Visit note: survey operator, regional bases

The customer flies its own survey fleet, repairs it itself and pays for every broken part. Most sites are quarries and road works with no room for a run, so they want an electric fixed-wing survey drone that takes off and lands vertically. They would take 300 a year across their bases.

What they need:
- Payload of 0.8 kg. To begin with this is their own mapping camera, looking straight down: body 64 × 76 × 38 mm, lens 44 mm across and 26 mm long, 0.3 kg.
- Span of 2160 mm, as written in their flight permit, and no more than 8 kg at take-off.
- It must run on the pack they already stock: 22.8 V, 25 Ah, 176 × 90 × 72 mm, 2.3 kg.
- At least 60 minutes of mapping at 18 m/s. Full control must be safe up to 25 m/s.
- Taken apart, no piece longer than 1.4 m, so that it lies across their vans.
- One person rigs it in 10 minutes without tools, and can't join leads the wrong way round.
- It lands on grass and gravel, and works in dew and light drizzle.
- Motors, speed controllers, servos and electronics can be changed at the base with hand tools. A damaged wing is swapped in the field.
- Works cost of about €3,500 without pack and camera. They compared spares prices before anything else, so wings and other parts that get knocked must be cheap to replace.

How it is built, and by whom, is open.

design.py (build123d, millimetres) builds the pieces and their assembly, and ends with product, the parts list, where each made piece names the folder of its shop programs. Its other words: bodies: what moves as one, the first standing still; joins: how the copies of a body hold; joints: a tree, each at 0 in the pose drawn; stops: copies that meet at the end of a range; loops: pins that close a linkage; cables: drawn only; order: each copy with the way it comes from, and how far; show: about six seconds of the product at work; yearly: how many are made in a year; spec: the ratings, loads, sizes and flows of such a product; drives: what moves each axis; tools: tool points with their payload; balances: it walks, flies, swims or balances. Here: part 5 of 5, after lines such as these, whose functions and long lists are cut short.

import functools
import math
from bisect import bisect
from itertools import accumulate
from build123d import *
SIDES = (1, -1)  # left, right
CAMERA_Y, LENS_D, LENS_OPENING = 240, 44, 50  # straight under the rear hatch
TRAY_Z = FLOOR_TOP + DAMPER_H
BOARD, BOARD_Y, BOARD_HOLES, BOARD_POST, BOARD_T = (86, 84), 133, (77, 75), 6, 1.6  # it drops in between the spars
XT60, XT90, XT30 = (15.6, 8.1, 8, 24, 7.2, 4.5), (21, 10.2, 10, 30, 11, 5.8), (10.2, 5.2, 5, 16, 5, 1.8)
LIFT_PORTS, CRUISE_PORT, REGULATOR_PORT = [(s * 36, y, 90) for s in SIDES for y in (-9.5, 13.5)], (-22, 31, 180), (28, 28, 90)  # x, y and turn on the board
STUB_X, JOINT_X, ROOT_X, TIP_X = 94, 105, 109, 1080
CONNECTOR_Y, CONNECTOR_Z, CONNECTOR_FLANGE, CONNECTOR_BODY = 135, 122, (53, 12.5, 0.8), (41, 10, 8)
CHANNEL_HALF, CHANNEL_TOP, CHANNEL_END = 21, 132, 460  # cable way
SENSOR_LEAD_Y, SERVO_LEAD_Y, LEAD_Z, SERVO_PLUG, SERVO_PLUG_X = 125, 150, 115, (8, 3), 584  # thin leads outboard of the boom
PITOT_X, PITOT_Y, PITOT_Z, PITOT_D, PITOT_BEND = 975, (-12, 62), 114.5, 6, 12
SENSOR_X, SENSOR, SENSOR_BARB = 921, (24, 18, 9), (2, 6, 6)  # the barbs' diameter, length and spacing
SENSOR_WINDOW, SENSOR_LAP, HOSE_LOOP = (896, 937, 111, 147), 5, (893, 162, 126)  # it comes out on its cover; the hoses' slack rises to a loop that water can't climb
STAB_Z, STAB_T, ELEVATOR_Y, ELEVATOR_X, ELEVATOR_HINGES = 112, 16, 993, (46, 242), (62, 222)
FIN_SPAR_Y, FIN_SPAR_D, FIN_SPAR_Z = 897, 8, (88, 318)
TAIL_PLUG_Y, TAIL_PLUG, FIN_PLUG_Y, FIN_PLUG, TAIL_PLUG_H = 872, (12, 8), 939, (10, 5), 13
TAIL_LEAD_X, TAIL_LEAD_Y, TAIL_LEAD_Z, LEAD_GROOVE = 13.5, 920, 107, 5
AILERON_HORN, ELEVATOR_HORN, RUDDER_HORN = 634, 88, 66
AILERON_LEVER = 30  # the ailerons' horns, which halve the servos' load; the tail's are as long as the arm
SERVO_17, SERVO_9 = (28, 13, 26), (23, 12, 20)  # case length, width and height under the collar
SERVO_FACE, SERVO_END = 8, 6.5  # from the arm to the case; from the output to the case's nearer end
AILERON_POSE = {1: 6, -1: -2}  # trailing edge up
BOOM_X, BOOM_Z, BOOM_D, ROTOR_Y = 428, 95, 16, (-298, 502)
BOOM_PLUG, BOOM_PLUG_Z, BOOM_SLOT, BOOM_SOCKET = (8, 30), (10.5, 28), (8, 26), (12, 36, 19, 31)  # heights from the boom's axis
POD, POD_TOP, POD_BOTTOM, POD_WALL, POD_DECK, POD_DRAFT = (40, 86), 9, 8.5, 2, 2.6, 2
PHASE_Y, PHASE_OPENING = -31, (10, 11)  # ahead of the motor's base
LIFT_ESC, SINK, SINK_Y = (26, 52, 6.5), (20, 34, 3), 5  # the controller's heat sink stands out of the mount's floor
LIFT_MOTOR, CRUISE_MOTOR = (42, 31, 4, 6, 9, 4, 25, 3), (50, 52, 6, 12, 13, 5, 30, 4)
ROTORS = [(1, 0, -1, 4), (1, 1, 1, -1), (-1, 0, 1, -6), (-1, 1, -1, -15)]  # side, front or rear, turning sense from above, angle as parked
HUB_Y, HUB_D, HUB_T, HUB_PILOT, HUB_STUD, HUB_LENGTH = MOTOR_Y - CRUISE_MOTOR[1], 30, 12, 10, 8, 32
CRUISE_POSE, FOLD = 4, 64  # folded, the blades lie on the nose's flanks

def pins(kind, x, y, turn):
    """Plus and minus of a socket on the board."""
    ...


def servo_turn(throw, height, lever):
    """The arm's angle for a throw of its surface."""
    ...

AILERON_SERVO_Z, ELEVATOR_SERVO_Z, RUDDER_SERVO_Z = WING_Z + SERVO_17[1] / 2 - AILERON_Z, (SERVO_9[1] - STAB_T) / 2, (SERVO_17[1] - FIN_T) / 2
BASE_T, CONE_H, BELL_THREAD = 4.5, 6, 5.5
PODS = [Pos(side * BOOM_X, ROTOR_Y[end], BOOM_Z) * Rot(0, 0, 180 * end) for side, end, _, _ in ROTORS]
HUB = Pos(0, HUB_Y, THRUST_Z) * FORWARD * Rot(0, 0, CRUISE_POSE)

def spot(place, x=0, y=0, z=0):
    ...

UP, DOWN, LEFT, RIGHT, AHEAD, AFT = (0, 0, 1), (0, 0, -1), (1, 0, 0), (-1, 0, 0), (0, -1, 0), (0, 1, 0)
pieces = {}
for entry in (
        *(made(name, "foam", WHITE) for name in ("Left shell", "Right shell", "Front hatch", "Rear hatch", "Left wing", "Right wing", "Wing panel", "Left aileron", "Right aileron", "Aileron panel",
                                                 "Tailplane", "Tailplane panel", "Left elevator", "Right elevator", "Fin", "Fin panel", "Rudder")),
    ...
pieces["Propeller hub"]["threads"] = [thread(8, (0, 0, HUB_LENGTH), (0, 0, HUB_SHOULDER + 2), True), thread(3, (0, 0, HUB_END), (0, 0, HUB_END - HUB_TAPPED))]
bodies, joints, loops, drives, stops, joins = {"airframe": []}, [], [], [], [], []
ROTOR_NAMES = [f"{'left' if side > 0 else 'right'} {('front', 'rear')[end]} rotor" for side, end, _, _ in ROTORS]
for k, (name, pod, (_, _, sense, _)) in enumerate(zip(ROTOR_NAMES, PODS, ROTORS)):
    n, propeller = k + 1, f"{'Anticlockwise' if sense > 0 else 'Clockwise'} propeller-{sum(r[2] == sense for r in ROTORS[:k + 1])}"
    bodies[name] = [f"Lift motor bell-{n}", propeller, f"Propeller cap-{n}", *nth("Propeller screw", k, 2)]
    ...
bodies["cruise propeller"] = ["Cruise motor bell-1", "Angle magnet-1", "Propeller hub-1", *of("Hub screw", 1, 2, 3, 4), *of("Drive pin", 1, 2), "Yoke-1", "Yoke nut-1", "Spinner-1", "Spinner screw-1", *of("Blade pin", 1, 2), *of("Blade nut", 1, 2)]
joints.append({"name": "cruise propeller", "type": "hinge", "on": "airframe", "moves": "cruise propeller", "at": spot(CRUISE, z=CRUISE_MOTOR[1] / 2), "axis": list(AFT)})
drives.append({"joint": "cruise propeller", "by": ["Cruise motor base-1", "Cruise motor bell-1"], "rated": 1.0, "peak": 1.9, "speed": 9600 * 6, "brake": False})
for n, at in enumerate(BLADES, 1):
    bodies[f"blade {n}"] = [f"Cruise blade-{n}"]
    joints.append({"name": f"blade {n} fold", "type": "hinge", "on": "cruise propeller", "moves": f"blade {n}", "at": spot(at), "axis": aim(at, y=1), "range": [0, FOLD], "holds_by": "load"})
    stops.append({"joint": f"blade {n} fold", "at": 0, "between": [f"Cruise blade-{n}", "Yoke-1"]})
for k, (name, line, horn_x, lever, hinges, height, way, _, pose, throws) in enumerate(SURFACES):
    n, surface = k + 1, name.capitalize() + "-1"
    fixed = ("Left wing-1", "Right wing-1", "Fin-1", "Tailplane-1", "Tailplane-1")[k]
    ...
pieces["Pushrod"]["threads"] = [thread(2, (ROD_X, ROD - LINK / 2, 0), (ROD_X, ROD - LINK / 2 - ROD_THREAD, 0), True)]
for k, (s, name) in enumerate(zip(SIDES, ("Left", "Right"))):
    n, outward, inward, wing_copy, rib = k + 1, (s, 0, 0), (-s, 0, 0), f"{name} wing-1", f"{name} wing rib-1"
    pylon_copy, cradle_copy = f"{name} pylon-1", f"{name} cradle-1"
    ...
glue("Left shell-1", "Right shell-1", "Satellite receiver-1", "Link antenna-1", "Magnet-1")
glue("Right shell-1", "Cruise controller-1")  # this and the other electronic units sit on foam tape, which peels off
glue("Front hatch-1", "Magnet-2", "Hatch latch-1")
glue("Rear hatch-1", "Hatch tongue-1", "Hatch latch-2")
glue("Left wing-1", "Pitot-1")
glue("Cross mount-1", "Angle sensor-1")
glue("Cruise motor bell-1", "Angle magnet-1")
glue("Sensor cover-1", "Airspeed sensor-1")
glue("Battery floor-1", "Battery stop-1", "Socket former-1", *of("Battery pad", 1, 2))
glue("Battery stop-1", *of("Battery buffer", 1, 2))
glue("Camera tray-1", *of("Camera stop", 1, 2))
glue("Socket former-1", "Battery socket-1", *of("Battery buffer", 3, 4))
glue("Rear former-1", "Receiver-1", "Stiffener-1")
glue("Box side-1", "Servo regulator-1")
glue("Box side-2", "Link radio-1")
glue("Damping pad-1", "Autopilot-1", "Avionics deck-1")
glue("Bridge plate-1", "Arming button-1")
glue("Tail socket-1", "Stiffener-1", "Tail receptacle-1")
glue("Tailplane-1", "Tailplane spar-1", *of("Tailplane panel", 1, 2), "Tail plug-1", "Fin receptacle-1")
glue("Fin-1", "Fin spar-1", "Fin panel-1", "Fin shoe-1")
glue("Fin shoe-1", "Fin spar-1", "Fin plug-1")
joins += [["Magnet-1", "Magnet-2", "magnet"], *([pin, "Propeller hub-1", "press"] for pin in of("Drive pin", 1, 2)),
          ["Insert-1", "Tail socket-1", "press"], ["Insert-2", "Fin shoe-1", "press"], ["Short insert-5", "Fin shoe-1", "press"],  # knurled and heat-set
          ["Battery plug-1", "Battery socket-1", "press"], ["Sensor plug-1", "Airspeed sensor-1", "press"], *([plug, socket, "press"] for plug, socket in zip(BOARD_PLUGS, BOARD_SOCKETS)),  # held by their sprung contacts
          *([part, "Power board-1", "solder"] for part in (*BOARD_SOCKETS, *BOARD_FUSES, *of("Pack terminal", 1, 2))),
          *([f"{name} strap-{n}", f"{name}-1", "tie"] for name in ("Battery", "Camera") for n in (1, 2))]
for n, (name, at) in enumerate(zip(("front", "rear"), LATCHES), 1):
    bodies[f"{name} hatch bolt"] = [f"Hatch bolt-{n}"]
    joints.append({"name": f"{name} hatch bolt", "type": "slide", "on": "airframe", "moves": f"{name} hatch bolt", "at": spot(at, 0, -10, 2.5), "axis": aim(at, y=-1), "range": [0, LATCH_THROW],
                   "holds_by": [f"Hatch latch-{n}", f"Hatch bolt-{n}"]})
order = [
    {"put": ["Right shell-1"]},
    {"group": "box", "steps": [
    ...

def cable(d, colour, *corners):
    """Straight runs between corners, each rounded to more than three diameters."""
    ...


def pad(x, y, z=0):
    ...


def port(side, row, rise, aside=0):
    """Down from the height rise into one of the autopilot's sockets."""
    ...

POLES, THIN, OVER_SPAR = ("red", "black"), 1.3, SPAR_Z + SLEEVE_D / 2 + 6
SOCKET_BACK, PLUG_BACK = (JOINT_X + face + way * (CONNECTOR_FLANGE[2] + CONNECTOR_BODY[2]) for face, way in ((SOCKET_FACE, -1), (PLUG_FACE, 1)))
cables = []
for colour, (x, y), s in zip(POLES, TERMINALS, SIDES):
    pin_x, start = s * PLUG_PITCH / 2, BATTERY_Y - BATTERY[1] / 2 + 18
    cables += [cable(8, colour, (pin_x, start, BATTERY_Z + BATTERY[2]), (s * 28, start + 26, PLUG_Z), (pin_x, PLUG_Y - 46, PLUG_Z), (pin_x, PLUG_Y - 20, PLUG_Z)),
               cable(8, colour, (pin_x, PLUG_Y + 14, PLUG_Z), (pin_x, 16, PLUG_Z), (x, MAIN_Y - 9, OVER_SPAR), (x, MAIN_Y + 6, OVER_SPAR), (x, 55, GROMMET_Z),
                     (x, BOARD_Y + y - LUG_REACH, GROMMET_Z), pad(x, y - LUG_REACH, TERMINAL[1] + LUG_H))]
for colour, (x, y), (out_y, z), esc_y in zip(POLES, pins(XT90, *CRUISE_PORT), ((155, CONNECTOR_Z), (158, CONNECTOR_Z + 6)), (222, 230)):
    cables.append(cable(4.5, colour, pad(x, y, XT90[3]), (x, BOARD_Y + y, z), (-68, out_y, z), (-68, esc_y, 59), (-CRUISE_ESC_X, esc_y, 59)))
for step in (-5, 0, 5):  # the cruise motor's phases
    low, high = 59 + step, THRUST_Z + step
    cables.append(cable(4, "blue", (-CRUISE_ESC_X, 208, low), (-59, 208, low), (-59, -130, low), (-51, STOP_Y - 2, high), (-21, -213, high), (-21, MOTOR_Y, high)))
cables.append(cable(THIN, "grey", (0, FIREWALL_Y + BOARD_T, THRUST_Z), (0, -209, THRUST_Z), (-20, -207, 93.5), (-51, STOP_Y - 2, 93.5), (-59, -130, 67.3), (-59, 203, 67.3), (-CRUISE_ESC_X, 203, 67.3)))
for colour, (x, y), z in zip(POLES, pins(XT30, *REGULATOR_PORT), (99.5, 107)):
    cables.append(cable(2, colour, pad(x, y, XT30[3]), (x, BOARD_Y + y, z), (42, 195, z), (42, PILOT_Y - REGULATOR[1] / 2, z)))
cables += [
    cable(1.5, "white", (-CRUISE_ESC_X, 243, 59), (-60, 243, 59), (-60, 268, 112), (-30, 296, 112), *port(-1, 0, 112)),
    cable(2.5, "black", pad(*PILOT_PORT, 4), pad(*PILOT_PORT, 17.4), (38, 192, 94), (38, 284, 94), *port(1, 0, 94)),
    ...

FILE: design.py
for s in SIDES:  # the pitot's hoses
    step, z, (loop_x, loop_y, loop_z) = 1.5 * s, PITOT_Z + 0.3, HOSE_LOOP
    y, barb_x, barb_y = PITOT_Y[1] + PITOT_BEND + step, SENSOR_X - s * SENSOR_BARB[2] / 2, SENSOR_LEAD_Y + SENSOR[1] / 2 + SENSOR_BARB[1]
    hose = cable(2.8, "clear", (PITOT_X - PITOT_BEND, y, z), (loop_x + step, y, z), (loop_x + step, loop_y - step, loop_z), (barb_x, loop_y - step, loop_z), (barb_x, barb_y + 5, LEAD_Z), (barb_x, barb_y, LEAD_Z))
    cables.append({**hose, "finish": "clear", "through": [["airframe", [PITOT_X + step, PITOT_Y[1], z], AFT], *hose["through"]]})
for s in SIDES:
    root_in, root_out, boom_in = s * SOCKET_BACK, s * PLUG_BACK, s * (BOOM_X - BOOM_SOCKET[0] / 2)
    for colour, (x, y) in zip(2 * POLES, (pin for socket in LIFT_PORTS if socket[0] * s > 0 for pin in pins(XT60, *socket))):
        cables += [cable(3.5, colour, pad(x, y, XT60[3]), (x, BOARD_Y + y, CONNECTOR_Z), (root_in, BOARD_Y + y, CONNECTOR_Z)),
                   cable(3.5, colour, (root_out, BOARD_Y + y, CONNECTOR_Z), (boom_in, BOARD_Y + y, CONNECTOR_Z - 2))]
    cables += [cable(3, "black", (root_in, CONNECTOR_Y, CONNECTOR_Z), (s * 66, CONNECTOR_Y, CONNECTOR_Z), (s * 45, CONNECTOR_Y, 104), (s * 45, 284, 104), *port(s, 1, 104, 4)),
               cable(THIN, "white", (root_out, CONNECTOR_Y, CONNECTOR_Z), (boom_in, CONNECTOR_Y, CONNECTOR_Z - 2)),
               cable(THIN, "brown", (root_out, CONNECTOR_Y + 3, CONNECTOR_Z), (s * (BOOM_X - 40), CONNECTOR_Y + 3, CHANNEL_TOP - 2), (s * (BOOM_X + 17), CONNECTOR_Y + 3, CHANNEL_TOP - 2),
                     (s * 500, SERVO_LEAD_Y, LEAD_Z), (s * (SERVO_PLUG_X - 11), SERVO_LEAD_Y, LEAD_Z)),
               cable(THIN, "brown", (s * (SERVO_PLUG_X + 8), SERVO_LEAD_Y, LEAD_Z), (s * (AILERON_HORN - SERVO_FACE - SERVO_17[2]), SERVO_LEAD_Y, LEAD_Z)),
               cable(THIN, "brown", *((s * x, y, TAIL_LEAD_Z) for x, y in (
                   (TAIL_PLUG[0] / 2, TAIL_PLUG_Y - 1), (TAIL_LEAD_X + 1, TAIL_PLUG_Y - 1), (TAIL_LEAD_X + 1, TAIL_LEAD_Y), (ELEVATOR_HORN - SERVO_FACE - SERVO_9[2], TAIL_LEAD_Y))))]
for pod, (side, end, _, _) in zip(PODS, ROTORS):
    plug_y, esc_y, esc_z = abs(ROTOR_Y[end] - CONNECTOR_Y), LIFT_ESC[1] / 2, POD_WALL - POD_BOTTOM + 2
    outer, inner = (5.9, -0.4), (2.1, -4.2)
    plus, minus = (outer, inner) if end else (inner, outer)  # at the plug, minus lies ahead of plus
    for d, colour, x, z, out, low in ((3.5, "red", 2, -2, *plus), (3.5, "black", -2, -2, *minus), (THIN, "white", 0, 2, 9.6, 3.6)):  # they come through the liner in a row
        corners = [(0, plug_y - out, BOOM_PLUG_Z[0]), (0, plug_y - out, low), (0, plug_y - 30, low), (x, plug_y - 60, low), (x, plug_y - 90, z), (x, POD[1] / 2, z), (x, esc_y, esc_z + z / 2 + 1.5)]
        cables.append(cable(d, colour, *(spot(pod, *corner) for corner in corners)))
    for x in (-2.7, 0, 2.7):  # the phases leave the base's rim and turn back under the deck
        corners = [(1 - LIFT_MOTOR[0] / 2, POD_TOP + BASE_T / 2), (PHASE_Y - 3, POD_TOP + BASE_T / 2), (PHASE_Y - 3, esc_z), (-esc_y, esc_z)]
        cables.append(cable(2.5, "black", *(spot(pod, x, y, z) for y, z in corners)))


def controls(roll, pitch, yaw):
    """Servo angles for throws from neutral."""
    left, right = (round(servo_turn(s * roll, AILERON_SERVO_Z, AILERON_LEVER) - servo_turn(AILERON_POSE[s], AILERON_SERVO_Z, AILERON_LEVER), 1) for s in SIDES)
    return {"left aileron servo": left, "right aileron servo": right, "rudder servo": yaw, "left elevator servo": pitch, "right elevator servo": pitch}


LIFT_SPIN = {name: 1080 for name in ROTOR_NAMES}
product = {
    "name": "VTOL survey drone, 2160 mm span", "yearly": 300, "pieces": pieces, "bodies": bodies, "joins": joins, "joints": joints, "loops": loops, "stops": stops, "drives": drives,
    "cables": cables, "order": order, "balances": True,
    "tools": [{"on": "Camera-1", "at": [0, CAMERA_Y, TRAY_Z], "payload_kg": 0.8}],
    "show": [{"move": controls(-22, 20, 24), "seconds": 0.8}, {"move": controls(0, 0, 0), "seconds": 0.6},  # control check
             {"move": LIFT_SPIN, "seconds": 1.5, "steady": True},  # hover
             {"move": {**{name: 2 * turn for name, turn in LIFT_SPIN.items()}, "cruise propeller": 1080}, "seconds": 1.5, "steady": True},  # transition
             {"move": {"cruise propeller": 2160, **controls(21, -15, -20)}, "seconds": 1.5, "steady": True},  # a turn in cruise
             {"move": {"blade 1 fold": FOLD, "blade 2 fold": FOLD}, "seconds": 0.6}],  # glide
    "spec": {"grams": 6400, "size": [2 * TIP_X, None, None], "volts": 22.8,
             "loads": [{"on": "Mount top-1", "newtons": 40, "way": list(UP), "at": spot(PODS[0], z=POD_TOP)},  # full thrust on the longer arm; the four mounts are alike
                       {"on": "Yoke-1", "newtons": 57, "way": list(AHEAD), "at": spot(HUB, z=HUB_T)},  # full cruise thrust
                       {"on": "Tailplane-1", "newtons": 32, "way": list(UP), "at": [0, FIN_SPAR_Y, STAB_Z]}]},  # full elevator at 25 m/s
}
